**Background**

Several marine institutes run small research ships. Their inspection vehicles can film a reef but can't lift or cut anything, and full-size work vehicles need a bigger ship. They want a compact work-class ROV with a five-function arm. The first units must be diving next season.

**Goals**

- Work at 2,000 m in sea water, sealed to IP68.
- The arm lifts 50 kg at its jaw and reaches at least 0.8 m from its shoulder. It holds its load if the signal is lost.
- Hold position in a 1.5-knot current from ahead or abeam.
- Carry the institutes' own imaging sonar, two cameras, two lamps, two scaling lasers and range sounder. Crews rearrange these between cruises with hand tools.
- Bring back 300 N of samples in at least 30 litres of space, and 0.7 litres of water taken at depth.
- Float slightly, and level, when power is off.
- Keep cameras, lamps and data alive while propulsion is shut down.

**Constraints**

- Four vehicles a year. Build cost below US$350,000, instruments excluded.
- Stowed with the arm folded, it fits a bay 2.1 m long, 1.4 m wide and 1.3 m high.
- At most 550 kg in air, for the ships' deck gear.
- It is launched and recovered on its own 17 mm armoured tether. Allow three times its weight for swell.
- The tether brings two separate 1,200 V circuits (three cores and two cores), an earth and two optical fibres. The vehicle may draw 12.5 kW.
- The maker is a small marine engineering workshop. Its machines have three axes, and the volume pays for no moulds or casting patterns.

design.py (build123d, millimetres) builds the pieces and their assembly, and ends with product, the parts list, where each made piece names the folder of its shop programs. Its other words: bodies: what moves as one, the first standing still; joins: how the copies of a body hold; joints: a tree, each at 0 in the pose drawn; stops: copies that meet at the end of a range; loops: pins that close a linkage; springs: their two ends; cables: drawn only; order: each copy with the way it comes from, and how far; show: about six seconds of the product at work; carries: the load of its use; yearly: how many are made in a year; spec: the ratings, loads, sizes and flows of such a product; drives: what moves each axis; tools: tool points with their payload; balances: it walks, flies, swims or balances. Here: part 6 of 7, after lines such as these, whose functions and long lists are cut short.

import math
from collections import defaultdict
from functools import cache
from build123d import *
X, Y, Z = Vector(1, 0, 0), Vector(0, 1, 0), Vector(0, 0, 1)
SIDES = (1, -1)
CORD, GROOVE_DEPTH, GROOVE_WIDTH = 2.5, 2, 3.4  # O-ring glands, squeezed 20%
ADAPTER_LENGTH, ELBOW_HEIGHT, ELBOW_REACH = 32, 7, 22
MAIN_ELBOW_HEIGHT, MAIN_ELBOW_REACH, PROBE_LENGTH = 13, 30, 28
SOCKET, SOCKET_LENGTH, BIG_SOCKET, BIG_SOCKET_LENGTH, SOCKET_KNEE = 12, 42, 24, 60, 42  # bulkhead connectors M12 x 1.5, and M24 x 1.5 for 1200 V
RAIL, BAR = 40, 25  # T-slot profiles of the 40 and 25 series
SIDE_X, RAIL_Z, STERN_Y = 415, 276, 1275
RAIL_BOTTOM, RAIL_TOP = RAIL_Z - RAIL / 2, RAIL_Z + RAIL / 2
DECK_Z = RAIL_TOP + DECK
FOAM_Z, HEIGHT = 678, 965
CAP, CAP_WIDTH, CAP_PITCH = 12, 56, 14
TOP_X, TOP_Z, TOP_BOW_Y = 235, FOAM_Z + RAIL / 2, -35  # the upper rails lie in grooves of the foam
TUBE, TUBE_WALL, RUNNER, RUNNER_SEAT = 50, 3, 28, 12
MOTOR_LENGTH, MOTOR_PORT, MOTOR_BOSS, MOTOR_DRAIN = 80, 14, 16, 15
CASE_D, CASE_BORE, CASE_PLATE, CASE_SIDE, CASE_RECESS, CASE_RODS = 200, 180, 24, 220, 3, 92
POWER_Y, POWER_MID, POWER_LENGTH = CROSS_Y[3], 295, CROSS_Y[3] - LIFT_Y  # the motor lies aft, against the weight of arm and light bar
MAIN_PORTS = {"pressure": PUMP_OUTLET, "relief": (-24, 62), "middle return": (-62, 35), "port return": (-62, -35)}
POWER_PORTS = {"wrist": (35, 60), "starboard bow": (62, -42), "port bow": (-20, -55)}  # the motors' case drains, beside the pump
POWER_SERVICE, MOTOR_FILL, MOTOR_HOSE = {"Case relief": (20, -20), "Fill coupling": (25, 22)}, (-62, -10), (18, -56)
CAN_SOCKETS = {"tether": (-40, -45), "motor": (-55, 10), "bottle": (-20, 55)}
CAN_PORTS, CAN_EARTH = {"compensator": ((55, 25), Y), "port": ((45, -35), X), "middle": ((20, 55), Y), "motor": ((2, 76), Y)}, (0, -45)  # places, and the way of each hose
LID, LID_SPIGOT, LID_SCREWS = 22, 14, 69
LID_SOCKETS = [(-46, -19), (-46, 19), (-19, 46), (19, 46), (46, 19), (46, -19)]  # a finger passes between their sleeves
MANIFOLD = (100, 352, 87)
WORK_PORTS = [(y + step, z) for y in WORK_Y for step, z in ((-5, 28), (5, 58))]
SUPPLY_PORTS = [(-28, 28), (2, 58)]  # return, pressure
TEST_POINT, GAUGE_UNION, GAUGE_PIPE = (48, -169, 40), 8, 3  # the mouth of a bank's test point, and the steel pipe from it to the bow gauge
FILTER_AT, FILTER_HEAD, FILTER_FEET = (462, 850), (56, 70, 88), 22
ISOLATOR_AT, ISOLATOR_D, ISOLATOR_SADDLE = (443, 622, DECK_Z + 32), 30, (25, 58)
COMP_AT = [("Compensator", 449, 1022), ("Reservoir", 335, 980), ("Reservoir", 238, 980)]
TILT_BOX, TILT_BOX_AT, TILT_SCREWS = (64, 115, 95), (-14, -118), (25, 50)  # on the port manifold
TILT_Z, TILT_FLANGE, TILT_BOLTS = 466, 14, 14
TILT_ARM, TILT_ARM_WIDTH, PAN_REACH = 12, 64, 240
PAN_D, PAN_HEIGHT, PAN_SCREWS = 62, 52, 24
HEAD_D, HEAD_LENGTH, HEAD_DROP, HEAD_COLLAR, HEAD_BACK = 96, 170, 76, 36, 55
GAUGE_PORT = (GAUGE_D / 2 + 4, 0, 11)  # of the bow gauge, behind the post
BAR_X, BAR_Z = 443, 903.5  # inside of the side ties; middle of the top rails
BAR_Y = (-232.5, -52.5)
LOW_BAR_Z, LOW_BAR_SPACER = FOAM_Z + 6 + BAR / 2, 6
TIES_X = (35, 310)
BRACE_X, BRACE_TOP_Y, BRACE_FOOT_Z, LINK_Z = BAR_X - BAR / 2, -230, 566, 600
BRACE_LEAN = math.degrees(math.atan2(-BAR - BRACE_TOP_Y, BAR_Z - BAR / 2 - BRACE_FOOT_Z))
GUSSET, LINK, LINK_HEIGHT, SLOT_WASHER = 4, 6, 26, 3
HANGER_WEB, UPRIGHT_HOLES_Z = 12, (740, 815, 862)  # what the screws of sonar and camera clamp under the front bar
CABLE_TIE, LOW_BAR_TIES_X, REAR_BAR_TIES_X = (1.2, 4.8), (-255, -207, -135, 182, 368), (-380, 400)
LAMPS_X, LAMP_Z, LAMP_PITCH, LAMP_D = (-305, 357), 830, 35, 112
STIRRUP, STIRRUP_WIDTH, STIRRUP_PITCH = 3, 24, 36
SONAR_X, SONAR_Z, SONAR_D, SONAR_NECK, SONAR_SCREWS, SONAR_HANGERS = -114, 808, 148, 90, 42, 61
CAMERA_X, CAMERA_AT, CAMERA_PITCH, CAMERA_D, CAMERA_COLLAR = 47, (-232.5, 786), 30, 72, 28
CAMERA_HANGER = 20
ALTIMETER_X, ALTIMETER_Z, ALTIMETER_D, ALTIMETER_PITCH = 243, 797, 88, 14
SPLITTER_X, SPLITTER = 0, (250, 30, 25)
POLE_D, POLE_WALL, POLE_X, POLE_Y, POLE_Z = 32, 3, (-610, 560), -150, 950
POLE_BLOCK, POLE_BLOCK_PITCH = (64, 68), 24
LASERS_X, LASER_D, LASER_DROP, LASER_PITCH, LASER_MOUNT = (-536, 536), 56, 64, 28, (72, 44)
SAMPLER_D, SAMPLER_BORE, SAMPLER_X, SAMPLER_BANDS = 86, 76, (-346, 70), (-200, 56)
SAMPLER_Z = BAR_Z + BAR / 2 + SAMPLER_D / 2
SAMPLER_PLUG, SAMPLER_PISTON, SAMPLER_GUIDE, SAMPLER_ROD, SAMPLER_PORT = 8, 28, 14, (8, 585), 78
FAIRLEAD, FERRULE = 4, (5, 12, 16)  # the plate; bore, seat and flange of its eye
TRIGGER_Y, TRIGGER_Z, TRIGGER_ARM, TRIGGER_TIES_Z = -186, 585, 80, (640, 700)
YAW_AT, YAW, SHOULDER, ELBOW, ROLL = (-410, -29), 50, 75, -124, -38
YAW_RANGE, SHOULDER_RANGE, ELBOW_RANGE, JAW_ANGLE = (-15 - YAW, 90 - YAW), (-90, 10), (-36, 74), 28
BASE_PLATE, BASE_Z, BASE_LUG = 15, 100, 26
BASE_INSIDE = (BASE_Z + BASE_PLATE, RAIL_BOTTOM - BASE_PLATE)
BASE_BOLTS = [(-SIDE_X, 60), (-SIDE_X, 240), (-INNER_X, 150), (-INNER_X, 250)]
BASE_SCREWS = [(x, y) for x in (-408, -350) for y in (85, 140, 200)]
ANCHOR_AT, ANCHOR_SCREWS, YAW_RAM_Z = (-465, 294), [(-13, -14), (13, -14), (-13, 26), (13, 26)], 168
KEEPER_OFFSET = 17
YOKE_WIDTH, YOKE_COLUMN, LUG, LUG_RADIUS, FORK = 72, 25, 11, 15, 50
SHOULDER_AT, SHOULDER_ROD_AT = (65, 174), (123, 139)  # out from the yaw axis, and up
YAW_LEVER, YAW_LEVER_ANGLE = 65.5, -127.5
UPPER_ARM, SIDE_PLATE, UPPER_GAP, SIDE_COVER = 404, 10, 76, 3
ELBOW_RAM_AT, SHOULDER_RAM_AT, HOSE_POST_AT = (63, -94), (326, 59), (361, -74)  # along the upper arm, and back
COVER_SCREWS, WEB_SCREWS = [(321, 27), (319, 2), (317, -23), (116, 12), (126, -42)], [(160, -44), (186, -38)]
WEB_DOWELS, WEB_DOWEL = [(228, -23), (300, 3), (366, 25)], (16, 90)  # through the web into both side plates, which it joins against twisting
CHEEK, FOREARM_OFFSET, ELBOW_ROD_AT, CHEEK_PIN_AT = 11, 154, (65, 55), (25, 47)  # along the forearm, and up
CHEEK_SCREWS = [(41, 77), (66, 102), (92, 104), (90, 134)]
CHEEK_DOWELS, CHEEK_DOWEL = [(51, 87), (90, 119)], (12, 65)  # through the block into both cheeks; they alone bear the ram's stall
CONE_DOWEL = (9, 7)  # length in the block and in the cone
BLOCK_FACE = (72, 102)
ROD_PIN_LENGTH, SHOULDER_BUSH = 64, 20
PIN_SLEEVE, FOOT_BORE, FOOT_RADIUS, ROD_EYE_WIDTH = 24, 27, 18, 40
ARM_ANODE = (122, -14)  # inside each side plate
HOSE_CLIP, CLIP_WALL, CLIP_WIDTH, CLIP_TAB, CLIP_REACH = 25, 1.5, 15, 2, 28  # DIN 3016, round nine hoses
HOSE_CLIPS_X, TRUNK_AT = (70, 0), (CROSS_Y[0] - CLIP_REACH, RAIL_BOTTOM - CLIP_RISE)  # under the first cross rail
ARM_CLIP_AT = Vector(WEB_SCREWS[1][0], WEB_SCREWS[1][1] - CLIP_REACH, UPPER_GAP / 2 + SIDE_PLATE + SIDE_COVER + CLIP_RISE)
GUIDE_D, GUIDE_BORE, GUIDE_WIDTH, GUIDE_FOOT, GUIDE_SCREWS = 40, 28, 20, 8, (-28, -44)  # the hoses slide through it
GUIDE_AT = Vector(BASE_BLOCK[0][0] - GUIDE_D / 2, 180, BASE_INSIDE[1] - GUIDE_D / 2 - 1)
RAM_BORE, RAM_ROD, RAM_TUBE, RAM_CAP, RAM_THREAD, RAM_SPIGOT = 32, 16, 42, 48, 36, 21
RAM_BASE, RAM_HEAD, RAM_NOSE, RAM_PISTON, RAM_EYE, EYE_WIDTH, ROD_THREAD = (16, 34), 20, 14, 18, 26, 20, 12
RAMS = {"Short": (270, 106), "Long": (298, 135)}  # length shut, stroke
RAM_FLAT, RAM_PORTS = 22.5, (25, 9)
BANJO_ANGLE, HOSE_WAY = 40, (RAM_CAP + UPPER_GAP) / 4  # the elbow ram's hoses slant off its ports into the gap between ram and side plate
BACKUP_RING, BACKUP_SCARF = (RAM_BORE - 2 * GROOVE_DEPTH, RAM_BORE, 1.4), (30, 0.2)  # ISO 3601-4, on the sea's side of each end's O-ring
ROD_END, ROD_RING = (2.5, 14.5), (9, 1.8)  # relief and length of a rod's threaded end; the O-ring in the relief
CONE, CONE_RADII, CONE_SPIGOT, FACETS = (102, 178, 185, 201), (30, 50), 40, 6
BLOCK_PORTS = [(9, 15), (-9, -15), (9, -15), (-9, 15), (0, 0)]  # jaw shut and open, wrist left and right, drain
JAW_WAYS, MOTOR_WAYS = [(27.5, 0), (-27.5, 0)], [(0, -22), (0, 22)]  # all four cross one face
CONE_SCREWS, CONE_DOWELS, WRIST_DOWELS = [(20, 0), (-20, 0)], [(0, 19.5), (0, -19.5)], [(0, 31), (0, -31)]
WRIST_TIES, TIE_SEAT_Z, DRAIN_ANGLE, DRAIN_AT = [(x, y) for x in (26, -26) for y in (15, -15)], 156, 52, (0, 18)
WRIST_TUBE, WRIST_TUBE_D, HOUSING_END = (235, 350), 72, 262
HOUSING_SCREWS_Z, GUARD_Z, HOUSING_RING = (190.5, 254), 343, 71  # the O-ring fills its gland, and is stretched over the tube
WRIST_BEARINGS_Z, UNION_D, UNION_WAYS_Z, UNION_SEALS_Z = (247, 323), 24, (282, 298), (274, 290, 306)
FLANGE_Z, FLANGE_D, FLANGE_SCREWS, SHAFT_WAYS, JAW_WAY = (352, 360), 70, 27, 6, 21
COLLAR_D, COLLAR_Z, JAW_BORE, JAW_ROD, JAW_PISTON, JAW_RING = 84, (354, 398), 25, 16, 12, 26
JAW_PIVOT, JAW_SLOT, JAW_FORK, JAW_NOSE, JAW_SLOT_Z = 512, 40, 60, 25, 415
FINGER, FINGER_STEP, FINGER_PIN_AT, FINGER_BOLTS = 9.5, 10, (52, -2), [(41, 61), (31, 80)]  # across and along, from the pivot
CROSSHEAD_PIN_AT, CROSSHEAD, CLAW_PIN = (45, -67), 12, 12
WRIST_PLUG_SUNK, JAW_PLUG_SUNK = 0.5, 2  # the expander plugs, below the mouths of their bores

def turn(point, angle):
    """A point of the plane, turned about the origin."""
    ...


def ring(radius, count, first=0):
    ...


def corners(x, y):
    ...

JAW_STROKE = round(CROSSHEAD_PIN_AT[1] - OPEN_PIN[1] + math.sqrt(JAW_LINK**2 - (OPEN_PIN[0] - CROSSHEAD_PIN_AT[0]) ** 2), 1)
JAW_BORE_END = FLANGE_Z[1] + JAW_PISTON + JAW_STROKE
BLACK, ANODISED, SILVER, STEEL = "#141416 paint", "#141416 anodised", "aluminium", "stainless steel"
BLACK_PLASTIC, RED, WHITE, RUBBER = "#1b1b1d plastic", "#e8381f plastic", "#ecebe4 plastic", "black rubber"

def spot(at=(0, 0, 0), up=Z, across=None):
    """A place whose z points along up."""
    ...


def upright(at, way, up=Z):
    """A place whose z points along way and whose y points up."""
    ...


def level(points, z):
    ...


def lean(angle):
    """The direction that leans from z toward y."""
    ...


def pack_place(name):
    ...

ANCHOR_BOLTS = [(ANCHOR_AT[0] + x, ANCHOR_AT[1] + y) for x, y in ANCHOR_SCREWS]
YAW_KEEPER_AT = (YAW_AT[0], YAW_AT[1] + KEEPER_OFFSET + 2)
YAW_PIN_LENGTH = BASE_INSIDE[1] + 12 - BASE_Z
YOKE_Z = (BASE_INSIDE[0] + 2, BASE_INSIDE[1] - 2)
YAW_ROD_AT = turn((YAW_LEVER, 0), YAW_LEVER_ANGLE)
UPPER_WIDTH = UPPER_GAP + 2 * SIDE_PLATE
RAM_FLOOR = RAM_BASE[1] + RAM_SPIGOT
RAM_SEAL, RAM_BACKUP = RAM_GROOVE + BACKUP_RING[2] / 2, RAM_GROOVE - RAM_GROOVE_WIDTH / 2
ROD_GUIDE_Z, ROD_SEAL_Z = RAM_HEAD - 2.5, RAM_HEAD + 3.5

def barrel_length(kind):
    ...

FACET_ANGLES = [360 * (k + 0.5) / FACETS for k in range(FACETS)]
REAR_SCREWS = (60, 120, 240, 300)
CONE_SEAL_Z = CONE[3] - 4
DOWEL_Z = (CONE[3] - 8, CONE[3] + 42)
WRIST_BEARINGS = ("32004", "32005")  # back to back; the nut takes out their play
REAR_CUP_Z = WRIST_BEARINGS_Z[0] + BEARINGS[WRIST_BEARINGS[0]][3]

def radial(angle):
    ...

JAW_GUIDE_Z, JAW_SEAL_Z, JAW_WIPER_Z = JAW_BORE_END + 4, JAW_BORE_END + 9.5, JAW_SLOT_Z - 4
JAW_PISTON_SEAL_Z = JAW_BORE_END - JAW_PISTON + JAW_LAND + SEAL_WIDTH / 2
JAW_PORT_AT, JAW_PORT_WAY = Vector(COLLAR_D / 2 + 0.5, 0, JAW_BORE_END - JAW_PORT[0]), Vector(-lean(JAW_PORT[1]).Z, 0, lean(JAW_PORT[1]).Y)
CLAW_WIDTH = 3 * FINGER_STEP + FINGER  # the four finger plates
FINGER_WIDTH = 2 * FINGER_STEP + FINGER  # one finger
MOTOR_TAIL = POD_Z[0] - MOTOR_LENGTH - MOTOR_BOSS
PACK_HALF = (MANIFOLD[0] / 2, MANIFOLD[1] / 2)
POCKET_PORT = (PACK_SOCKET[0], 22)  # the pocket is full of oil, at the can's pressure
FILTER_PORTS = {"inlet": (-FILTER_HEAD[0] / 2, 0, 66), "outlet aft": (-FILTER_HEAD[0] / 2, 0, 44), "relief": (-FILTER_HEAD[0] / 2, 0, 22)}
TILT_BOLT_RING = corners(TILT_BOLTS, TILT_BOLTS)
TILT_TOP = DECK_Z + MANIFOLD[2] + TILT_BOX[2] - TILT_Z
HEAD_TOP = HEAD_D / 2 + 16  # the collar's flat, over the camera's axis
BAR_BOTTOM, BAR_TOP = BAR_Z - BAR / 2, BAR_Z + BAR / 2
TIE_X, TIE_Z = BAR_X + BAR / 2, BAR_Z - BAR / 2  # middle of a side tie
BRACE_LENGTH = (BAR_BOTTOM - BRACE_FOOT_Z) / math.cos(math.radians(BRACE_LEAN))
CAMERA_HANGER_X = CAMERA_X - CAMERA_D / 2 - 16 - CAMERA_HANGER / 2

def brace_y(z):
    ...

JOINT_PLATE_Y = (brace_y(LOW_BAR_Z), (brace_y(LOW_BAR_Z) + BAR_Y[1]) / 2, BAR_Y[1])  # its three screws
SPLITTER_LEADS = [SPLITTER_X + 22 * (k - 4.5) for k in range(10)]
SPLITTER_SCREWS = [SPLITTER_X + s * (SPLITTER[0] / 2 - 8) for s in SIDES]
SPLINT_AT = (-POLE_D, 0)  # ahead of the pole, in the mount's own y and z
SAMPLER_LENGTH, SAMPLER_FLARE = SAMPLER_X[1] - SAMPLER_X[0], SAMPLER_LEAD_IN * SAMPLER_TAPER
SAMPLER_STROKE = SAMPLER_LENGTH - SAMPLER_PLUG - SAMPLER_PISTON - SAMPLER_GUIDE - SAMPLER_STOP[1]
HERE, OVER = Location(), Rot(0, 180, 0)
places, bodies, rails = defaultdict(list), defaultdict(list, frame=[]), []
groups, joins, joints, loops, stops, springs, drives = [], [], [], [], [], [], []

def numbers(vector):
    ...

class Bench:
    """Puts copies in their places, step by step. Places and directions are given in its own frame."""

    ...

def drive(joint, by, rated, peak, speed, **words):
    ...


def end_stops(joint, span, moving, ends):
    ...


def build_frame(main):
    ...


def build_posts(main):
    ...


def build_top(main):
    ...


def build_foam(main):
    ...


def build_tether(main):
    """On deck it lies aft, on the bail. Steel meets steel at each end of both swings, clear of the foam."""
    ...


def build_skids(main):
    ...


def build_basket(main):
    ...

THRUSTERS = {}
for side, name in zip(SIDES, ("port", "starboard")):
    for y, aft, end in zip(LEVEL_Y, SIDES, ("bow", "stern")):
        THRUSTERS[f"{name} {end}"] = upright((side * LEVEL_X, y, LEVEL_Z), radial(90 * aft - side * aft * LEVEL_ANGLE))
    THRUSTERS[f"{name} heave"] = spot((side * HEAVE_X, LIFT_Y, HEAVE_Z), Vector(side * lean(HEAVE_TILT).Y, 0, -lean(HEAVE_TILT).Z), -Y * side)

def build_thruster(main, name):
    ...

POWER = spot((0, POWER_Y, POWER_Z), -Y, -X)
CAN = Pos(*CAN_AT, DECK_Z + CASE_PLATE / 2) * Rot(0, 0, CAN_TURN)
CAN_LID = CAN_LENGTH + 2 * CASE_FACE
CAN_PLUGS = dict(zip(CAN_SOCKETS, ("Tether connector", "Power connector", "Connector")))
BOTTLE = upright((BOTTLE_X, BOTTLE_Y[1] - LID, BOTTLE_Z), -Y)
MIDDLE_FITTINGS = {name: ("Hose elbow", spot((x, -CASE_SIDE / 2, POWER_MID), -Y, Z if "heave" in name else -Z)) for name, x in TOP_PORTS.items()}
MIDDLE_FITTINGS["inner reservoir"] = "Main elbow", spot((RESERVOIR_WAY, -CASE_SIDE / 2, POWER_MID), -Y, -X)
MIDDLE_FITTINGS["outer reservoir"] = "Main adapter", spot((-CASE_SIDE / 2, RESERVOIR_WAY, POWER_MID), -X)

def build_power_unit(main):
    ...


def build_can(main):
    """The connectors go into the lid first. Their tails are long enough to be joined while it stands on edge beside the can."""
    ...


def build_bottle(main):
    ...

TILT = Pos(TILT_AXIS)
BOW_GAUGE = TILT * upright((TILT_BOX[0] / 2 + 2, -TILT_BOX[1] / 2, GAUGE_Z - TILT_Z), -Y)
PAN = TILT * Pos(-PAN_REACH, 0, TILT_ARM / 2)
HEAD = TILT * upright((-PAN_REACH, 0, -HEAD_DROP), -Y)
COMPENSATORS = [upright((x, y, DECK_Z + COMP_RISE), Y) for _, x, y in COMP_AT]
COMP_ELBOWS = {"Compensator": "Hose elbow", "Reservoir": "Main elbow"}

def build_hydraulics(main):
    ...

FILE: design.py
def build_camera_head(main):
    tilt = main.at(TILT)
    box = tilt.step([tilt.copy("Tilt actuator"), tilt.copy("Tilt shaft", body="tilt")])
    tilt.screws("Cap", 5, 100, [(TILT_BOX[0] / 2 + x, y, TILT_TOP - 5) for x, y in corners(*TILT_SCREWS)], -Z)
    main.put("Bow gauge", BOW_GAUGE, way=-Y, travel=14)
    tilt = tilt.at(body="tilt")
    tilt.put("Tilt arm", way=-X)
    tilt.screws("Cap", 5, 22, [(-TILT_FLANGE - TILT_ARM, y, z) for y, z in TILT_BOLT_RING], X)
    pan = main.at(PAN, "tilt")
    motor = pan.step([pan.copy("Pan actuator"), pan.copy("Pan shaft", body="pan")])
    pan.screws("Sunk", 5, 22, level(ring(PAN_SCREWS, 4, 45), -TILT_ARM), Z)
    head = main.at(HEAD, "pan")
    collar = head.put("Head collar", way=-Y)
    head.screws("Cap", 5, 20, [(0, HEAD_TOP - 10, s * 9) for s in SIDES], Y)
    head.join("clamp", collar, "Head camera", Pos(0, 0, -HEAD_BACK), way=-Z, travel=60)
    head.screws("Cap", 5, 25, [(13, -HEAD_D / 2 - 15, 0)], -X)
    tilt.joint("tilt", "hinge", "frame", "tilt", (0, 0, 0), X, (-90, 90))
    pan.joint("pan", "hinge", "tilt", "pan", (0, 0, 0), Z, (-90, 90))
    drive("tilt", box, 19, 19, 30)
    drive("pan", motor, 19, 19, 30)


# ---------------------------------------------------------------- light bar
LAMPS = [upright((x, BAR_Y[0], LAMP_Z), -lean(90 - LAMP_PITCH), lean(-LAMP_PITCH)) for x in LAMPS_X]
SONAR = upright((SONAR_X, BAR_Y[0] - BAR / 2, SONAR_Z), -Y)
CAMERA = upright((CAMERA_X, *CAMERA_AT), -lean(90 - CAMERA_PITCH), -X)
ALTIMETER = upright((ALTIMETER_X, BAR_Y[0], ALTIMETER_Z), -Y)
SPLITTER_AT = Pos(0, BAR_Y[1] + BAR / 2, LOW_BAR_Z)
LASER_MOUNTS = [Pos(x, POLE_Y, POLE_Z) * Rot(LASER_PITCH, 0, 0) for x in LASERS_X]
LASER = upright((0, 10, -LASER_DROP), -Y)
SAMPLER = spot((SAMPLER_X[0], BAR_Y[0], SAMPLER_Z), X, lean(-60))
TRIGGER = Pos(TIE_X + BAR, TRIGGER_Y, 0)
LANYARD_EYE = upright((BAR_X + BAR, BAR_Y[0], SAMPLER_Z), X)


def build_light_bar(main):
    bar, (front, rear), low = main.aside(), BAR_Y, TIE_Z - BAR / 2
    bar.rail("Front bar", Pos(0, front, BAR_Z), BAR, X, 2 * BAR_X)
    for x in TIES_X:
        bar.rail("Middle tie", Pos(x, 0, BAR_Z), BAR, Y, rear - front, way=Y)
    rear_bar = bar.put("Rear bar", Pos(0, rear, BAR_Z), way=Y)
    for y, way in zip(BAR_Y, (Y, -Y)):
        bar.screws("Button", 6, 40, [(x, y - way.Y * BAR / 2, BAR_Z) for x in TIES_X], way)
    for x, place in zip(LAMPS_X, LAMPS):
        bar.put("Lamp stirrup", Pos(x, front, BAR_BOTTOM), way=-Z)
        bar.into_slots([(x + s * STIRRUP_PITCH, front, BAR_BOTTOM) for s in SIDES], Z, STIRRUP)
        bar.put("Lamp", place, way=-Z, travel=80)
        for side in SIDES:
            bar.screws("Button", 6, 14, [(x + side * (LAMP_D / 2 + STIRRUP), front, LAMP_Z)], -X * side)
    for side in SIDES:
        bar.rail("Side tie", Pos(side * TIE_X, 0, TIE_Z), BAR, Y, rear - front + BAR, way=X * side)
        if side > 0:
            eye = bar.at(LANYARD_EYE)
            eye.join("press", eye.put("Fairlead", Pos(0, BAR_Z - SAMPLER_Z)), "Ferrule", way=-Z)
        bar.screws("Button", 6, 40, [(side * (BAR_X + BAR) + FAIRLEAD * (side > 0), front, BAR_Z), (side * (BAR_X + BAR), rear, BAR_Z)], -X * side)
        bar.rail("Brace", Pos(side * BRACE_X, -BAR, BRACE_FOOT_Z) * Rot(BRACE_LEAN, 0, 0), BAR, -lean(-BRACE_LEAN), BRACE_LENGTH + BAR, way=Y)
        bar.through_bar([(side * BAR_X, brace_y(low), low)], -X * side)
        bar.rail("Upright", Pos(side * BRACE_X, rear, 0), BAR, -Z, BAR_BOTTOM - LOW_BAR_Z, way=Y)
        bar.through_bar([(side * BAR_X, rear, low)], -X * side)
    bar.put("Gusset", *[upright((s * BAR_X, front - (BAR + GUSSET) / 2, TIE_Z), -Y) for s in SIDES], way=-Y)
    bar.into_slots([(s * BRACE_X, front - BAR / 2, BAR_Z) for s in SIDES], Y, GUSSET)
    bar.screws("Button", 6, 12, [(s * TIE_X, front - BAR / 2 - GUSSET, BAR_Z) for s in SIDES], Y)
    low_bar = bar.rail("Low bar", Pos(0, rear, LOW_BAR_Z), BAR, X, 2 * BAR_X, way=Y)
    bar.screws("Button", 6, 40, [(s * BRACE_X, rear, LOW_BAR_Z - BAR / 2) for s in SIDES], Z)
    for side in SIDES:
        (brace, middle, end), face = JOINT_PLATE_Y, side * (BAR_X + GUSSET)
        bar.put("Joining plate", upright((side * (BAR_X + GUSSET / 2), 0, LOW_BAR_Z), X), way=X * side)
        bar.into_slots([(side * BAR_X, brace, LOW_BAR_Z)], -X * side, GUSSET)
        bar.screws("Button", 6, 12, [(face, end, LOW_BAR_Z)], -X * side)
        bar.screws("Button", 5, 12, [(face, middle, LOW_BAR_Z)], -X * side)
        bar.nuts(5, [(side * BAR_X, middle, LOW_BAR_Z)], -X * side, 10)
    for tied, xs, z in ((low_bar, LOW_BAR_TIES_X, LOW_BAR_Z), (rear_bar, REAR_BAR_TIES_X, BAR_Z)):
        bar.join("tie", tied, "Cable tie", *[upright((x, rear, z), X) for x in xs], in_place="tied")
    bar.put("Cable splitter", SPLITTER_AT, way=Y)
    bar.into_slots([(x, rear + BAR / 2, LOW_BAR_Z) for x in SPLITTER_SCREWS], -Y, 8, washers=True)
    build_instruments(bar)
    build_pole(bar)
    build_sampler(bar)
    main.put("Bar spacer", *[Pos(s * TOP_X, rear, FOAM_Z) for s in SIDES])
    main.fit("light bar", bar, -Y, 200)
    main.into_slots([(s * TOP_X, rear, LOW_BAR_Z - BAR / 2) for s in SIDES], Z, CAP + LOW_BAR_SPACER)
    for side in SIDES:
        face = side * (SIDE_X + BAR / 2)
        main.put("Brace link", Pos(face, 0, LINK_Z) * (HERE if side > 0 else OVER), way=X * side, travel=20)
        main.into_slots([(face, s * BAR / 2, LINK_Z) for s in SIDES], -X * side, BAR_X + LINK - abs(face) - 3.5)
        main.into_slots([(side * BAR_X, brace_y(LINK_Z), LINK_Z)], -X * side, LINK, washers=True)


def build_instruments(bar):
    front = BAR_Y[0]
    camera = bar.aside(CAMERA)
    collar = camera.put("Camera collar")
    cuff = camera.join("clamp", collar, "Camera sleeve", travel=60)
    camera.join("clamp", cuff, "Bar camera", Pos(0, 0, 15), travel=170)
    camera.screws("Cap", 5, 25, [(13, -CAMERA_D / 2 - 19, 0)], -X)
    hanger = camera.at(CAMERA.inverse() * upright((CAMERA_HANGER_X, *CAMERA_AT), -X))
    hanger.put("Camera hanger")
    hanger.screws("Cap", 6, 25, [(0, 0, CAMERA_HANGER / 2 - 7)], -Z)
    bar.fit("camera", camera, -Z, 60)
    bar.into_slots([(CAMERA_HANGER_X, front, BAR_BOTTOM)], Z, HANGER_WEB, washers=True, path=[[0, 0, -22], [-60, 0, 0], [0, -200, 0]])  # by the window
    bar.put("Sonar bracket", upright((SONAR_X, front, SONAR_Z), -Y), way=-Z)
    bar.into_slots([(SONAR_X + s * SONAR_HANGERS, front, BAR_BOTTOM) for s in SIDES], Z, HANGER_WEB, washers=True)
    sonar = bar.at(SONAR)
    sonar.put("Sonar", travel=165)
    sonar.screws("Cap", 6, 35, level(corners(SONAR_SCREWS, SONAR_SCREWS), -BAR), Z)
    bar.put("Altimeter hanger", Pos(ALTIMETER_X, front, BAR_BOTTOM - TUBE / 2), way=-Z)
    bar.into_slots([(ALTIMETER_X + s * ALTIMETER_PITCH, front, BAR_BOTTOM) for s in SIDES], Z, TUBE_WALL)
    bar.put("Altimeter", ALTIMETER, way=-Z)
    bar.screws("Button", 6, 14, [(ALTIMETER_X, front, BAR_BOTTOM - TUBE + TUBE_WALL)], -Z)
    trigger = bar.at(TRIGGER)
    posts = (0, BAR + TRIGGER_ARM)
    front_post, _ = trigger.put("Trigger post", *[Pos(0, y, 0) for y in posts], way=X)
    trigger.join("tie", front_post, "Cable tie", *[Pos(0, 0, z) for z in TRIGGER_TIES_Z], in_place="tied")
    trigger.through_bar([(-BAR / 2, y, TIE_Z + s * BAR / 2) for y in posts for s in SIDES], -X)
    trigger.put("Trigger arm", Pos(0, 0, TRIGGER_Z + 30), way=X)
    for y, side in zip(posts, SIDES):
        trigger.screws("Button", 6, 40, [(0, y - side * BAR / 2, TRIGGER_Z + 30)], Y * side)
    trigger.put("Trigger hook", Pos(0, 0, TRIGGER_Z - BAR / 2), way=-Z)


def build_pole(bar):
    unit, (width, _) = bar.aside(), LASER_MOUNT
    pole = unit.put("Pole", spot((0, POLE_Y, POLE_Z), X))
    starboard, port = (unit.at(place) for place in LASER_MOUNTS)
    saddle = starboard.put("Starboard laser mount", way=-Z)
    splint = starboard.put("Pole splint", spot((-LASERS_X[0], SPLINT_AT[0] - 0.1, 0), X))
    strap = starboard.put("Pole band", upright((width / 2 + 11, 0, 0), X), way=X, travel=POLE_X[1] - LASERS_X[0])
    joins.extend([strap, held, "clamp"] for held in (pole, splint, saddle))
    feet = (-TIE_X, TIES_X[1])
    for x in feet:
        unit.join("clamp", pole, "Pole block", upright((x, POLE_Y, POLE_Z), X), way=X, travel=POLE_X[1] - x + BAR)
    port.put("Port laser mount", way=X, travel=width + 10)
    port.screws("Set", 6, 12, [(0, 0, POLE_D / 2 + 12)], -Z)
    for mount in (starboard, port):
        mount.put("Laser", LASER, way=-Y, travel=90)
        mount.screws("Set", 4, 8, [(width / 2, 0, -LASER_DROP)], -X)
    bar.fit("laser pole", unit, Z, 120)
    bar.into_slots([(x, POLE_Y + s * POLE_BLOCK_PITCH, BAR_TOP) for x in feet for s in SIDES], -Z, POLE_BLOCK[1] - 5, "Cap")


def build_sampler(bar):
    unit, top = bar.aside(SAMPLER), SAMPLER_PLUG + SAMPLER_PISTON
    tube = unit.put("Sampler tube")
    plug = unit.join("glue", tube, "Sampler plug", way=-Z)
    unit.fittings("Sampler valve", [(0, 0, -5)], -Z)  # both go in with PTFE tape
    unit.fittings("Sampler valve", [(SAMPLER_D / 2, 0, SAMPLER_PORT)], X, Z)
    plunger = unit.aside(body="sampler")
    piston = plunger.put("Sampler piston", Pos(0, 0, SAMPLER_PLUG))
    seal = plunger.o_ring(SAMPLER_BORE - 2 * GROOVE_DEPTH, SAMPLER_PLUG + 8, -Z)
    stop = plunger.join("glue", plunger.put("Sampler rod", Pos(0, 0, top - 18)), "Sampler stop", Pos(0, 0, top), travel=SAMPLER_ROD[1])
    unit.fit("sampler piston", plunger, Z, SAMPLER_LENGTH)
    guide = unit.join("glue", tube, "Sampler guide", Pos(0, 0, SAMPLER_LENGTH), travel=220)
    unit.join("tie", guide, "Whipping", Pos(0, 0, SAMPLER_LENGTH), in_place="wound")
    unit.at(body="sampler").nuts(8, [(0, 0, top - 18 + SAMPLER_ROD[1] - 11)], Z)
    bar.fit("sampler", unit)
    for x in SAMPLER_BANDS:
        strap = bar.join("clamp", tube, "Sampler band", upright((x, BAR_Y[0], SAMPLER_Z), X), in_place="opened")
        joins.append([strap, "Front bar-1", "clamp"])
    unit.joint("sampler", "slide", "frame", "sampler", (0, 0, top), Z, (0, SAMPLER_STROKE), holds_by=[seal, tube])
    end_stops("sampler", [0], piston, [plug])
    end_stops("sampler", [SAMPLER_STROKE], stop, [guide])


# ---------------------------------------------------------------- arm
YOKE = Pos(YAW_AT) * Rot(0, 0, YAW - 90)
ARM = YOKE * Rot(90, 0, 0)  # x out, y up, z to starboard
UPPER = ARM * Pos(SHOULDER_AT) * Rot(0, 0, SHOULDER)
FORE = UPPER * Pos(UPPER_ARM, 0) * Rot(0, 0, ELBOW)
WRIST = FORE * spot((0, FOREARM_OFFSET, 0), X, Y)
CLAW = WRIST * Rot(0, 0, ROLL)
ram_ports, ram_places = {}, {}

def build_ram(main, name, kind, parent, child, foot, eye, axis, hoses, way, travel):
    """A ram from a pin of the parent to a pin of the child; it works the joint of that name."""
    foot, eye, (shut, stroke) = foot.position, eye.position, RAMS[kind]
    length, barrel_body, rod_body = (eye - foot).length, f"{name} barrel", f"{name} rod"
    ram = Bench(upright(foot, (eye - foot).normalized(), axis), barrel_body)
    out, head, seal = length - shut, RAM_BASE[1] + barrel_length(kind), RAM_BORE - 2 * GROOVE_DEPTH
    base = ram.put("Ram foot")
    ram.join("press", base, "Anchor bush" if parent == "frame" else "Foot bush", spot(up=Y), way=Y)
    if parent != "frame":
        ram.put("Pin sleeve", spot(up=Y), way=Y, travel=UPPER_GAP, body=parent)
        ram.put("Long spacer", spot(Y * (EYE_WIDTH / 2 + 0.1), Y), way=Y, body=parent)
        ram.put("Long spacer", spot(-Y * (EYE_WIDTH / 2 + 0.1), -Y), way=-Y, body=parent)
    ram.seal("Back-up ring", RAM_BASE[1] + RAM_BACKUP)
    ram.o_ring(seal, RAM_BASE[1] + RAM_SEAL)
    tube = ram.put(f"{kind} barrel", Pos(0, 0, RAM_BASE[1]))
    plunger = ram.aside(Pos(0, 0, RAM_FLOOR + out), rod_body)
    plunger.put(f"{kind} rod", Pos(0, 0, RAM_PISTON))
    plunger.o_rings(*ROD_RING, [(0, 0, RAM_PISTON - ROD_END[0] / 2)], -Z)
    piston = plunger.put("Ram piston", way=-Z)
    plunger.seal("Ram piston seal", RAM_PISTON / 2, -Z)
    ram.fit("ram piston", plunger, Z, head)
    nose = ram.aside(Pos(0, 0, head))
    gland = nose.put("Ram gland")
    nose.seal("Back-up ring", -RAM_BACKUP - BACKUP_RING[2], -Z)
    nose.o_ring(seal, -RAM_SEAL, -Z)
    for piece, z in (("Rod guide", ROD_GUIDE_Z), ("Rod seal", ROD_SEAL_Z)):
        joins.append([nose.seal(piece, z), gland, "press"])  # it is folded into its groove
    nose.join("press", gland, "Wiper", Pos(0, 0, RAM_HEAD + RAM_NOSE - 4))
    ram.fit("ram gland", nose, Z, length - head + 10)
    ram_places[name] = ram.frame
    ram_ports[name] = [ram.fittings("Hose elbow", [(RAM_FLAT, 0, z)], X, hose) for z, hose in zip((RAM_PORTS[0], head + RAM_PORTS[1]), hoses)]
    end = ram.at(Pos(0, 0, length), rod_body)
    end.join("press", end.put("Rod eye"), "Eye bush", spot(up=Y), way=Y)
    main.fit("ram", ram, way, travel)
    ram.joint(f"{name} ram", "hinge", parent, barrel_body, (0, 0, 0), Y, (-20, 20))
    ram.joint(f"{name} stroke", "slide", barrel_body, rod_body, (0, 0, head), Z, (-out, stroke - out))
    end_stops(f"{name} stroke", (-out, stroke - out), piston, (base, gland))
    ram.loop(rod_body, child, (0, 0, length), Y)
    return [tube, piston]


def spacers(bench, at, way):
    bench.put("Short spacer", *[Pos(*at) * spot(Z * s * (ROD_EYE_WIDTH / 2 + 0.1), Z * s) for s in SIDES], way=way, travel=50)


def build_arm_base(main):
    base = main.aside()
    base.put("Base top", Pos(0, 0, BASE_INSIDE[1]))
    base.put("Base block", way=-Z)
    base.screws("Sunk", 8, 30, level(BASE_SCREWS, RAIL_BOTTOM), -Z)
    guide = base.at(upright(GUIDE_AT, -Y))
    guide.put("Hose guide", way=-X)
    guide.screws("Button", 5, 18, [(GUIDE_D / 2 - GUIDE_FOOT, y, 0) for y in GUIDE_SCREWS], X)
    base.put("Ram anchor", Pos(*ANCHOR_AT, YAW_RAM_Z), way=-Z)
    base.screws("Sunk", 8, 30, level(ANCHOR_BOLTS, RAIL_BOTTOM), -Z)
    base.put("Base bottom", Pos(0, 0, BASE_Z), way=-Z)
    base.screws("Sunk", 8, 30, level(BASE_SCREWS, BASE_Z), Z)
    turret = Bench(YOKE, "yoke")
    yoke = turret.put("Yoke")
    for z, side in zip(YOKE_Z, SIDES):
        turret.join("press", yoke, "Large bush", spot((0, 0, z), -Z * side), way=-Z * side)
        turret.join("press", yoke, "Small bush", spot((SHOULDER_AT[0], side * YOKE_WIDTH / 2, SHOULDER_AT[1]), Y * side), way=Y * side)
    base.fit("yoke", turret, -Y, 80)
    base.put("Yaw pin", Pos(*YAW_AT, BASE_Z + YAW_PIN_LENGTH / 2), way=-Z, travel=YAW_PIN_LENGTH + 5)
    base.cap((*YAW_KEEPER_AT, BASE_Z), -Z)
    by = build_ram(base, "yaw", "Short", "frame", "yoke", Pos(*ANCHOR_AT, YAW_RAM_Z), YOKE * Pos(*YAW_ROD_AT, YAW_RAM_Z), -Z, (-Z, -Z), -X, 60)
    base.put("Rod pin", Pos(*ANCHOR_AT, YAW_RAM_Z - 26 + ROD_PIN_LENGTH / 2 + 0.1), way=-Z, travel=70)
    base.cap((ANCHOR_AT[0], ANCHOR_AT[1] + KEEPER_OFFSET, YAW_RAM_Z - 26), -Z)
    lever = base.at(YOKE * Pos(0, 0, YAW_RAM_Z), "yoke")
    spacers(lever, YAW_ROD_AT, radial(YAW_LEVER_ANGLE))
    lever.pin("Short pin", (*YAW_ROD_AT, 0), YOKE_WIDTH)
    main.fit("arm base", base, -Z, 60)
    main.screws("Cap", 10, 55, level(BASE_BOLTS, RAIL_TOP), -Z, washers=True)
    main.joint("yaw", "hinge", "frame", "yoke", (*YAW_AT, YAW_RAM_Z), Z, YAW_RANGE)
    drive("yaw", by, 260, 630, 25)  # its port reliefs are set to 120 bar


def build_claw():
    claw = Bench(CLAW, "claw")
    shell = claw.put("Claw body")
    for piece, z in (("Rod seal", JAW_SEAL_Z), ("Rod guide", JAW_GUIDE_Z)):
        joins.append([claw.seal(piece, z, -Z, 60), shell, "press"])  # it is folded into its groove
    claw.join("press", shell, "Wiper", Pos(0, 0, JAW_WIPER_Z), travel=130)
    plunger = claw.aside(body="crosshead")
    piston = plunger.put("Jaw piston")
    plunger.seal("Jaw piston seal", JAW_PISTON_SEAL_Z, -Z)
    claw.fit("jaw piston", plunger, -Z, 90)
    claw.expander(5, shell, JAW_PORT_AT + JAW_PORT_WAY * JAW_PLUG_SUNK, JAW_PORT_WAY)
    claw.o_ring(JAW_RING, FLANGE_Z[1] + GROOVE_DEPTH / 2, -Z)
    claw.port_rings([(JAW_WAY, 0)], FLANGE_Z[1], 1, -Z)
    spindle = claw.aside()
    shaft = spindle.put("Wrist shaft")
    spindle.expander(8, shaft, (SHAFT_WAYS, 0, FLANGE_Z[1]), -Z)
    claw.fit("wrist shaft", spindle, -Z, 20)
    claw.screws("Sunk", 6, 20, level(ring(FLANGE_SCREWS, 6, 30), FLANGE_Z[0]), Z)
    lip = claw.at(body="forearm").seal("Wrist seal", WRIST_TUBE[1] - 7, -Z, 140)
    claw.join("press", shaft, f"Bearing {WRIST_BEARINGS[1]} inner", Pos(0, 0, WRIST_BEARINGS_Z[1]), way=-Z, travel=130)  # the collar lies on the anvil
    slider = claw.at(Pos(0, 0, JAW_PIVOT + CROSSHEAD_PIN_AT[1]), "crosshead")
    slider.put("Crosshead", travel=120)
    slider.screws("Cap", 8, 30, [(0, 0, CROSSHEAD)], -Z)
    fingers = {name: Rot(0, 0, angle) * upright((0, FINGER_STEP / 2, JAW_PIVOT), -Y) for name, angle in (("upper", 0), ("lower", 180))}
    for name, place in fingers.items():
        finger = claw.aside(place, f"{name} finger")
        for z in (-FINGER_STEP, FINGER_STEP):
            finger.join("press", finger.put("Finger plate", Pos(0, 0, z)), "Finger bush", Pos(0, 0, z), way=Z * z / FINGER_STEP)
            if z < 0:
                finger.put("Finger spacer", *[Pos(p) for p in FINGER_BOLTS])
        finger.screws("Button", 5, 40, level(FINGER_BOLTS, -FINGER_WIDTH / 2), Z)
        finger.nuts(5, level(FINGER_BOLTS, FINGER_WIDTH / 2), Z)
        claw.fit("finger", finger, Z, 150)
    claw.pin("Jaw pin", (0, 0, JAW_PIVOT), JAW_FORK, Y, "Jaw cap", 7, (10, 20))
    for name, place in fingers.items():
        side, run = claw.at(place), Vector(FINGER_PIN_AT) - Vector(CROSSHEAD_PIN_AT)
        side.put("Jaw link", spot(CROSSHEAD_PIN_AT, Z, run), way=X, body=f"{name} link")
        side.at(body="crosshead").pin("Crosshead pin", (*CROSSHEAD_PIN_AT, FINGER_STEP / 2), CLAW_WIDTH, Z, "Claw cap", 4.5)
        side.at(body=f"{name} finger").pin("Finger pin", (*FINGER_PIN_AT, 0), FINGER_WIDTH, Z, "Claw cap", 4.5)
    claw.joint("jaw", "slide", "claw", "crosshead", (0, 0, JAW_BORE_END), -Z, (0, JAW_STROKE))
    end_stops("jaw", (0, JAW_STROKE), piston, (shell, shaft))
    for name, place in fingers.items():
        side = claw.at(place)
        side.joint(f"{name} finger", "hinge", "claw", f"{name} finger", (0, 0, 0), -Z, (0, JAW_ANGLE + 0.5))
        side.joint(f"{name} link", "hinge", "crosshead", f"{name} link", CROSSHEAD_PIN_AT, Z, (-2, 8))
        side.loop(f"{name} link", f"{name} finger", FINGER_PIN_AT, Z)
    drive("jaw", [shell, piston], 9500, 10000, 15)  # shutting; it opens with 6000 N
    return claw, shaft, lip


def build_wrist(fore, middle):
    """The claw brings the front cone and the greased shaft seal with it. As it goes in, its flange drives the seal home through
    a 2 mm horseshoe shim; the rope guard stands back until that is drawn out, and is then screwed on."""
    wrist, (claw, shaft, lip) = fore.aside(FORE.inverse() * WRIST), build_claw()
    tube = wrist.put("Wrist tube")
    for z, side in zip(UNION_WAYS_Z, SIDES):
        wrist.expander(5, tube, (side * (WRIST_TUBE_D / 2 - WRIST_PLUG_SUNK), 0, z), -X * side)
    for z in UNION_SEALS_Z:
        joins.append([wrist.seal("Union seal", z, Z, WRIST_TUBE[1] - z + 5), tube, "press"])  # it is folded into its groove
    wrist.join("press", tube, f"Bearing {WRIST_BEARINGS[1]} outer", Pos(0, 0, WRIST_BEARINGS_Z[1]))
    inner, outer = wrist.bearing(WRIST_BEARINGS[0], REAR_CUP_Z, -Z, 40, "claw", OVER)
    joins.extend([[inner, shaft, "press"], [outer, tube, "press"], [lip, tube, "press"]])
    joins.append([wrist.o_ring(HOUSING_RING, WRIST_TUBE[0] + 6 + GROOVE_WIDTH / 2, travel=120), tube, "press"])  # it grips by its stretch
    wrist.put("Wrist housing", travel=170)
    for angle in FACET_ANGLES:
        wrist.screws("Cap", 4, 10, [radial(angle) * 40 + Z * HOUSING_SCREWS_Z[1]], -radial(angle))
    wrist.put("Rope guard", travel=170)
    wrist.fit("claw", claw, Z, 150)
    wrist.put("Wrist nut", Pos(0, 0, WRIST_BEARINGS_Z[0] - 10), way=-Z, travel=70, body="claw")
    for angle in FACET_ANGLES:
        wrist.screws("Button", 4, 10, [radial(angle) * 39 + Z * GUARD_Z], -radial(angle))
    stack, elbow = fore.aside(FORE.inverse() * WRIST), fore.at(FORE.inverse() * WRIST)
    cone = stack.put("Wrist cone")
    stack.o_ring(2 * (CONE_SPIGOT - GROOVE_DEPTH), CONE_SEAL_Z)
    stack.join("press", cone, "Dowel", *[Pos(*p, DOWEL_Z[0]) for p in WRIST_DOWELS])
    stack.port_rings(JAW_WAYS + MOTOR_WAYS, CONE[3], -1)
    motor = stack.step([stack.copy("Wrist motor"), stack.copy("Wrist motor output", Rot(0, 0, ROLL), "claw")], Z, 70)
    stack.port_rings(JAW_WAYS, WRIST_TUBE[0], 1)
    stack.fit("wrist", wrist, Z, 70)
    stack.put("Sealing washer", *[Pos(*p, TIE_SEAT_Z - 1) for p in WRIST_TIES], way=-Z, travel=60)
    stack.screws("Cap", 6, 90, level(WRIST_TIES, TIE_SEAT_Z - 1), Z)
    for angle in REAR_SCREWS:
        stack.screws("Cap", 5, 16, [radial(angle) * (CONE_RADII[1] - 4) + Z * HOUSING_SCREWS_Z[0]], -radial(angle))
    elbow.join("press", middle, "Cone dowel", *[Pos(*p, BLOCK_FACE[1] - CONE_DOWEL[0]) for p in CONE_DOWELS])
    elbow.port_rings(BLOCK_PORTS, BLOCK_FACE[1], -1)
    elbow.fit("hand", stack, Z, 30)
    elbow.screws("Cap", 12, 55, level(CONE_SCREWS, BLOCK_FACE[0]), Z)
    elbow.fittings("Hose adapter", level(BLOCK_PORTS, BLOCK_FACE[0]), -Z)
    stack.joint("wrist", "hinge", "forearm", "claw", (0, 0, WRIST_BEARINGS_Z[0]), Z)
    drive("wrist", motor, 80, 100, 120)  # its port reliefs are set to 175 bar


def build_arm(main):
    upper, fore = Bench(UPPER, "upper arm"), Bench(FORE, "forearm")
    upper.joint("shoulder", "hinge", "yoke", "upper arm", (0, 0, 0), Z, SHOULDER_RANGE)
    fore.joint("elbow", "hinge", "upper arm", "forearm", (0, 0, 0), Z, ELBOW_RANGE)
    middle = fore.put("Elbow block")
    fore.join("press", middle, "Cheek dowel", *[Pos(p) for p in CHEEK_DOWELS], travel=CHEEK_DOWEL[1])
    build_wrist(fore, middle)
    normal = Vector(upper.way(Z))
    for side, piece in zip(SIDES[::-1], ("Inner cheek", "Outer cheek")):
        if side > 0:
            elbow = ram_on_forearm(fore, normal)
        plate = fore.put(piece, Pos(0, 0, side * FORK / 2), way=Z * side)
        fore.screws("Cap", 5, 18, level(CHEEK_SCREWS, side * (FORK / 2 + CHEEK - 5)), -Z * side)
        fore.join("press", plate, "Large bush", spot((0, 0, side * YOKE_WIDTH / 2), Z * side), way=Z * side)
    fore.put("Cheek spacer", Pos(*CHEEK_PIN_AT, -FORK / 2), way=-X, travel=60)
    fore.pin("Short pin", (*CHEEK_PIN_AT, 0), YOKE_WIDTH)
    upper.join("press", upper.put("Arm web"), "Web dowel", *[Pos(p) for p in WEB_DOWELS], travel=WEB_DOWEL[1])
    for side, piece in zip(SIDES, ("Side plate", "Inner side plate")):
        face = side * (UPPER_WIDTH / 2 + SIDE_COVER)
        upper.put(piece, Pos(0, 0, side * (UPPER_GAP + SIDE_PLATE) / 2), way=Z * side)
        upper.anode((*ARM_ANODE, side * UPPER_GAP / 2), -Z * side)
        upper.put("Side cover", Pos(0, 0, face - side * SIDE_COVER / 2), way=Z * side)
        if side > 0:
            upper.put("Hose clip", upright(ARM_CLIP_AT, X))
        upper.screws("Button", 5, 25, [(*WEB_SCREWS[0], face), (*WEB_SCREWS[1], face + CLIP_TAB * (side > 0))], -Z * side)
        upper.screws("Button", 4, 12, level(COVER_SCREWS, face), -Z * side)
        upper.cap((*HOSE_POST_AT, side * UPPER_WIDTH / 2), Z * side, screw=(6, 14))
    shoulder = build_ram(upper, "shoulder", "Short", "upper arm", "yoke", UPPER * Pos(SHOULDER_RAM_AT), ARM * Pos(SHOULDER_ROD_AT), -normal, (Z, -Z), Y, 220)
    upper.pin("Long pin", (*SHOULDER_RAM_AT, 0), UPPER_WIDTH)
    upper.fit("forearm", fore, -Y, 150)
    upper.pin("Elbow pin", (UPPER_ARM, 0, 0), UPPER_WIDTH, Z, "Elbow cap", 6, (8, 20))
    upper.pin("Long pin", (*ELBOW_RAM_AT, 0), UPPER_WIDTH)
    plane = main.at(ARM, "yoke")
    plane.fit("arm", upper, X, 200)
    main.at(UPPER, "upper arm").pin("Long pin", (0, 0, 0), UPPER_WIDTH)
    spacers(plane, SHOULDER_ROD_AT, -Y)
    plane.pin("Rod pin", (*SHOULDER_ROD_AT, 0), ROD_PIN_LENGTH)
    drive("shoulder", shoulder, 600, 1100, 25)
    drive("elbow", elbow, 490, 1400, 25)


def ram_on_forearm(fore, normal):
    """The rod's pin is shut in between the cheeks."""
    fore.put("Rod pin", Pos(*ELBOW_ROD_AT))
    spacer_length = (FORK - ROD_EYE_WIDTH) / 2 - 0.2
    fore.put("Short spacer", Pos(*ELBOW_ROD_AT, 0.1 - FORK / 2), travel=ROD_PIN_LENGTH)
    hoses = lean(BANJO_ANGLE), lean(180 - BANJO_ANGLE)
    by = build_ram(fore, "elbow", "Long", "upper arm", "forearm", UPPER * Pos(ELBOW_RAM_AT), FORE * Pos(ELBOW_ROD_AT), normal, hoses, Z, ROD_PIN_LENGTH)
    fore.put("Short spacer", Pos(*ELBOW_ROD_AT, FORK / 2 - 0.1 - spacer_length))
    return by


main = Bench()
for build in (build_frame, build_bottle, build_posts, build_arm_base, build_power_unit, build_hydraulics, build_camera_head, build_skids, build_top):
    build(main)
for name in THRUSTERS:
    build_thruster(main, name)
for build in (build_can, build_basket, build_arm, build_foam, build_tether, build_light_bar):
    build(main)

# ================================================================ hoses and cables
cables = []
ORANGE, YELLOW, EARTH = "#f0502a plastic", "#c9b227 plastic", "#6fae2c plastic"
TIPS = {"Hose adapter": ((0, 0, ADAPTER_LENGTH), Z), "Hose elbow": ((ELBOW_REACH, 0, ELBOW_HEIGHT), X), "Connector": ((0, 0, SOCKET_LENGTH), Z),
        "Power connector": ((0, 0, BIG_SOCKET_LENGTH), Z), "Tether connector": ((0, 0, BIG_SOCKET_LENGTH), Z), "Motor connector": ((SOCKET_KNEE, 0, SOCKET_KNEE), X),
        "Main adapter": ((0, 0, ADAPTER_LENGTH), Z), "Main elbow": ((MAIN_ELBOW_REACH, 0, MAIN_ELBOW_HEIGHT), X), "Water probe": ((0, 0, PROBE_LENGTH), Z)}
HOSE, MAIN_HOSE, LANE = 6, 16, 6.5


def on(body, place, *points):
    return [(body, (place * Pos(*p)).position) for p in points]


def via(*points):
    return on("frame", HERE, *points)


def lead(place, at, way, run, body="frame"):
    """Where a cable leaves a part, and its first corner."""
    return on(body, place, at, Vector(at) + way * run)


def plug(piece, place, run, body="frame"):
    return lead(place, *TIPS[piece], run, body)


def fitting(copy, run, body):
    piece, number = copy.rsplit("-", 1)
    return plug(piece, places[piece][int(number) - 1], run, body)


def lane(route, across, up):
    """One hose of a bundle, beside the route of its middle."""
    headings = [(b - a).normalized() for (_, a), (_, b) in zip(route, route[1:])]
    side = headings[0].cross(Z).normalized()
    shift, shifted = (side * across + side.cross(headings[0]) * up) * LANE, []
    for (body, point), before, after in zip(route, headings[:1] + headings, headings + headings[-1:]):
        slide = shift.dot(after) / (1 + before.dot(after))
        shifted.append((body, point + shift - before * slide))
        shift -= (before + after) * slide
    return shifted


def cable(d, finish, start, route, end):
    """Straight runs, whose corners share the length between them."""
    marks = start + route + end[::-1]
    runs = [b - a for (_, a), (_, b) in zip(marks, marks[1:])]
    turns = [0] + [math.tan(math.radians(a.get_angle(b) / 2)) for a, b in zip(runs, runs[1:])] + [0]
    room = [0.98 * run.length / max(a + b, 0.01) for run, a, b in zip(runs, turns, turns[1:])]
    through = [(*marks[0], runs[0])]
    for k, (body, corner) in enumerate(marks[1:-1], 1):
        reach = turns[k] * min(room[k - 1], room[k], 14 * d)
        if (through[-1][1] - corner).length > reach + d:
            through.append((body, corner - runs[k - 1].normalized() * reach, runs[k - 1]))
        if reach > 1:
            through.append((body, corner + runs[k].normalized() * reach, runs[k]))
    if (through[-1][1] - marks[-1][1]).length < d:
        through.pop()
    through.append((*marks[-1], runs[-1]))
    cables.append({"d": d, "finish": finish, "through": [[body, numbers(at), numbers(way.normalized())] for body, at, way in through]})


def power_port(name, run):
    if name in MIDDLE_FITTINGS:
        piece, place = MIDDLE_FITTINGS[name]
        return plug(piece, POWER * place, run)
    return plug("Hose adapter", POWER * Pos(*{**MAIN_PORTS, **POWER_PORTS}[name], POWER_LENGTH + CASE_PLATE / 2), run)


def motor_port(piece, at, run):
    return plug(piece, POWER * spot((*at, -CASE_PLATE / 2), -Z, -Y), run)


def can_port(name, run):
    at, way = CAN_PORTS[name]
    return plug("Hose elbow", CAN * spot((*at, CAN_LID + CASE_PLATE / 2), Z, way), run)


def work_port(pack, k, run):
    return plug("Hose adapter", pack_place(pack) * spot((-PACK_HALF[0], *WORK_PORTS[k]), -X), run)


def end_port(pack, name, run):
    x, z = dict(zip(("return", "pressure", "pocket"), (*SUPPLY_PORTS, POCKET_PORT)))[name]
    return plug("Hose adapter", pack_place(pack) * spot((x, PACK_HALF[1], z), Y), run)


def lay_supply():
    """Pump, filter, valve packs and back. The two reservoirs keep the working oil above the sea's pressure,
    the compensator the insulating oil of motor, can and the packs' pockets."""
    head = Pos(*FILTER_AT, DECK_Z)
    inlet, outlet, relief = (lead(head, Vector(p) - X * 18, -X, 55) for p in FILTER_PORTS.values())
    cable(MAIN_HOSE, YELLOW, power_port("pressure", 50), via((290, 566, 400), (361, 566, 396), (361, 640, 392)), inlet)
    cable(MAIN_HOSE, YELLOW, power_port("relief", 50), via((290, 566, 330), (361, 566, 330), (361, 640, 330)), relief)
    cable(MAIN_HOSE, YELLOW, end_port("middle", "pressure", 75), via((361, 600, 356)), outlet)
    cable(MAIN_HOSE, YELLOW, end_port("middle", "return", 52), via((235, 566, 378)), power_port("middle return", 50))
    cable(10, YELLOW, lead(head, (-14, 8 - FILTER_HEAD[1] / 2 - 30, 72), -Y, 60), [], lead(Pos(ISOLATOR_AT), (0, 50, 0), Y, 30))
    cable(10, YELLOW, lead(Pos(ISOLATOR_AT), (0, -110, 0), -Y, 26), [], end_port("port", "pressure", 26))
    cable(10, YELLOW, end_port("port", "return", 45), via((320, 520, 440), (250, 566, 453)), power_port("port return", 50))
    comp, outer, inner = (plug(COMP_ELBOWS[kind], place * spot(up=-Z, across=Y), run) for (kind, *_), place, run in zip(COMP_AT, COMPENSATORS, (70, 65, 133)))
    cable(MAIN_HOSE, RUBBER, inner, [], power_port("inner reservoir", 50))
    cable(MAIN_HOSE, RUBBER, outer, [], power_port("outer reservoir", 50))
    cable(HOSE, RUBBER, can_port("motor", 40), via((-110, 1168, 560)), motor_port("Hose elbow", MOTOR_HOSE, 75))
    cable(HOSE, RUBBER, comp, via((330, 1015, 485), (130, 1145, 540), (-125, 1145, 540)), can_port("compensator", 60))
    aft = via((-190, 1030, 462), (-190, 470, 462))
    cable(HOSE, RUBBER, can_port("port", 25), via((-250, 1040, 490)) + aft + via((300, 490, 462), (418, 500, 455)), end_port("port", "pocket", 71))
    cable(HOSE, RUBBER, can_port("middle", 50), via((-150, 1040, 475), (-190, 900, 450), (-190, 470, 450), (265, 460, 450), (265, 402, 410)), end_port("middle", "pocket", 82))


def lay_thruster_hoses():
    routes = {  # the straight run behind the motor, the way in which the two hoses lie apart, and the corners between them
        "starboard bow": (90, (-1, 1, 1), [(-105, 340, 520), (-125, 260, 590)]),
        "starboard heave": (90, (-1, 1, -1), [(-56, 640, 560), (-56, 738, 625), (-300, 746, 625), (-300, 746, 870)]),
        "starboard stern": (45, (-1, -1, -1), [(-33, 640, 560), (-33, 950, 574), (-160, 1060, 574)]),
        "port stern": (45, (-1, 1, -1), [(-10, 640, 560), (-10, 950, 574), (160, 1060, 574)]),
        "port heave": (90, (-1, -1, 1), [(12, 640, 560), (12, 738, 610), (300, 746, 610), (300, 746, 870)]),
        "port bow": (90, (-1, -1, 1), [(105, 340, 520), (125, 260, 590)]),
    }
    for pair, (name, (run, apart, route)) in enumerate(routes.items()):
        rise, hand = (515, -1) if "bow" in name else (470, 1)
        for k, side in enumerate(SIDES):
            start = work_port("middle", 2 * pair + k, 36 - 10 * k)
            riser = via((start[1][1].X, start[1][1].Y, rise))
            end = lead(THRUSTERS[name], (hand * side * MOTOR_PORT, 0, MOTOR_TAIL), -Z, run)
            cable(8, RUBBER, start, riser + via(*[Vector(p) + Vector(apart) * 5 * side for p in route]), end)


def lay_thruster_drains():
    """Each motor's case and pod are open to the pump's"""
    routes = {
        "starboard bow": (60, [(-120, 580, 500), (-135, 340, 525), (-140, 280, 610)]),
        "starboard heave": (75, [(-110, 800, 600), (-200, 726, 645), (-292, 726, 645), (-292, 726, 860)]),
        "starboard stern": (60, [(-70, 1080, 570), (-150, 1150, 600)]),
        "port stern": (60, [(70, 1080, 570), (150, 1150, 600)]),
        "port heave": (75, [(110, 800, 600), (200, 726, 635), (292, 726, 635), (292, 726, 860)]),
        "port bow": (60, [(90, 580, 510), (135, 340, 525), (140, 280, 610)]),
    }
    for name, (run, route) in routes.items():
        cable(HOSE, RUBBER, power_port(name, 22), via(*route), lead(THRUSTERS[name], (0, MOTOR_DRAIN, MOTOR_TAIL), -Z, run))


WRAP_CENTRE, WRAP_RADIUS, WRAP_OUT = Vector(80, 330, 0), 87, Z * 74


def lay_arm_hoses():
    """Eleven hoses run behind the basket and along the starboard side. Nine go on round the shoulder, five over the elbow.
    The nine are clipped to the cross rail, hang in a loop under the deck, and slide out of it through the guide as the arm comes down."""
    bow = [WRAP_CENTRE + radial(a) * WRAP_RADIUS / math.cos(math.radians(15)) + WRAP_OUT for a in range(255, 346, 30)]
    loop = via((-95, *TRUNK_AT), (-95, 480, 60), (-385, 520, 65), (-410, 390, GUIDE_AT.Z), GUIDE_AT + (12, 85, 0), GUIDE_AT + Y * 30, GUIDE_AT - Y * 40)
    foot = via((215, 368, 232), (120, *TRUNK_AT)) + loop + via((-490, 0, 258)) + on("yoke", ARM, Vector(-5, 279, 0) + WRAP_OUT)
    trunk = foot + on("upper arm", ARM, *bow) + on("upper arm", UPPER, ARM_CLIP_AT - X * 14, ARM_CLIP_AT + X * 39)
    lanes = iter([(i, j) for i in (-1, 0, 1) for j in (-1, 0, 1)])

    def from_pack(k):
        start = work_port("port", k, 36 - 8 * (k % 2))
        return start + via((start[1][1].X, start[1][1].Y, 268 - 7 * (k % 2)), (start[1][1].X, 368, 250))

    for k, copy in enumerate(ram_ports["yaw"]):
        cable(HOSE, RUBBER, from_pack(4 + k), via((190, 362, 222 - LANE * k), (-390, 362, 190 - LANE * k), (-505 - 25 * k, 380 - 20 * k, 175)), fitting(copy, 40, "yaw barrel"))
    for k, copy in enumerate(ram_ports["shoulder"]):
        over = on("upper arm", UPPER, (205 + 30 * k, 72 + 25 * k, 70))
        cable(HOSE, RUBBER, from_pack(6 + k), lane(trunk, *next(lanes))[:len(foot)] + over, fitting(copy, 50 + 50 * k, "shoulder barrel"))
    for k, (copy, last, corner, along) in enumerate(zip(ram_ports["elbow"], (-3, -1), ((176, -80, 98), (208, -68, 60)), (116, 172))):
        over = on("upper arm", UPPER, corner) + on("elbow barrel", ram_places["elbow"], (-4, RAM_TUBE / 2 + HOSE, along))
        cable(HOSE, RUBBER, from_pack(8 + k), lane(trunk, *next(lanes))[:last] + over, fitting(copy, 22, "elbow barrel"))
    drain = power_port("wrist", 26) + via((-216, 590, 316), (-216, 345, 316), (150, 345, 270), (150, *TRUNK_AT))
    for k, (up, out) in enumerate(BLOCK_PORTS):
        z, row, route = (20, -20, -13, 13, 0)[k], (4, 0, 1, 3, 2)[k], lane(trunk, *next(lanes))
        beside = (262 + 11 * row, -58, HOSE_WAY), (312 + 5 * row, -19 - 4.5 * row, HOSE_WAY)  # side by side, where the elbow ram swings past them
        over = on("upper arm", UPPER, *beside, (356, -18, z)) + on("forearm", FORE, (12, 22, z), (-42 - up, 115, z))
        end = plug("Hose adapter", WRIST * spot((up, out, BLOCK_FACE[0]), -Z), 50 + up, "forearm")
        cable(HOSE, RUBBER, *((from_pack(10 + k), route + over) if k < 4 else (drain, route[1:] + over)), end)
    turns = [(radial(240 + k * 1.5), *turn((20.5, 0), 90 * k)) for k in range(65)]  # spiral wrap
    spiral = on("upper arm", ARM, *[WRAP_CENTRE + WRAP_OUT + out * (WRAP_RADIUS + a) + Z * b for out, a, b in turns])
    cable(4, "#3a3a3e plastic", spiral[:2], spiral[2:-2], spiral[:-3:-1])


def lay_head_pipes():
    bank = pack_place("port") * Pos(0, 0, MANIFOLD[2])
    cable(GAUGE_PIPE, STEEL, lead(BOW_GAUGE, GAUGE_PORT, X, 26), [], on("frame", bank, TEST_POINT))
    for k, side in enumerate(SIDES):
        start = work_port("port", k, 26 + 8 * k)
        end = lead(TILT, (TILT_BOX[0] / 2, TILT_BOX[1] / 2 + 16, -20 + 30 * k), Y, 50)
        cable(HOSE, STEEL, start, via((start[1][1].X, 226.5, end[1][1].Z)), end)
        cable(HOSE, RUBBER, work_port("port", 2 + k, 42), via((262, 170 + 10 * k, 540)), lead(PAN, (46, -side * 9, 30), X, 70, "tilt"))


def bottle_socket(k, run):
    return plug("Connector", BOTTLE * spot((*LID_SOCKETS[k], -LID), -Z), run)


def can_socket(name, run):
    return plug(CAN_PLUGS[name], CAN * Pos(*CAN_SOCKETS[name], CAN_LID + CASE_PLATE / 2), run)

def splitter_lead(k, run):
    return lead(SPLITTER_AT, (SPLITTER_LEADS[k], SPLITTER[1], 0), Y, run)
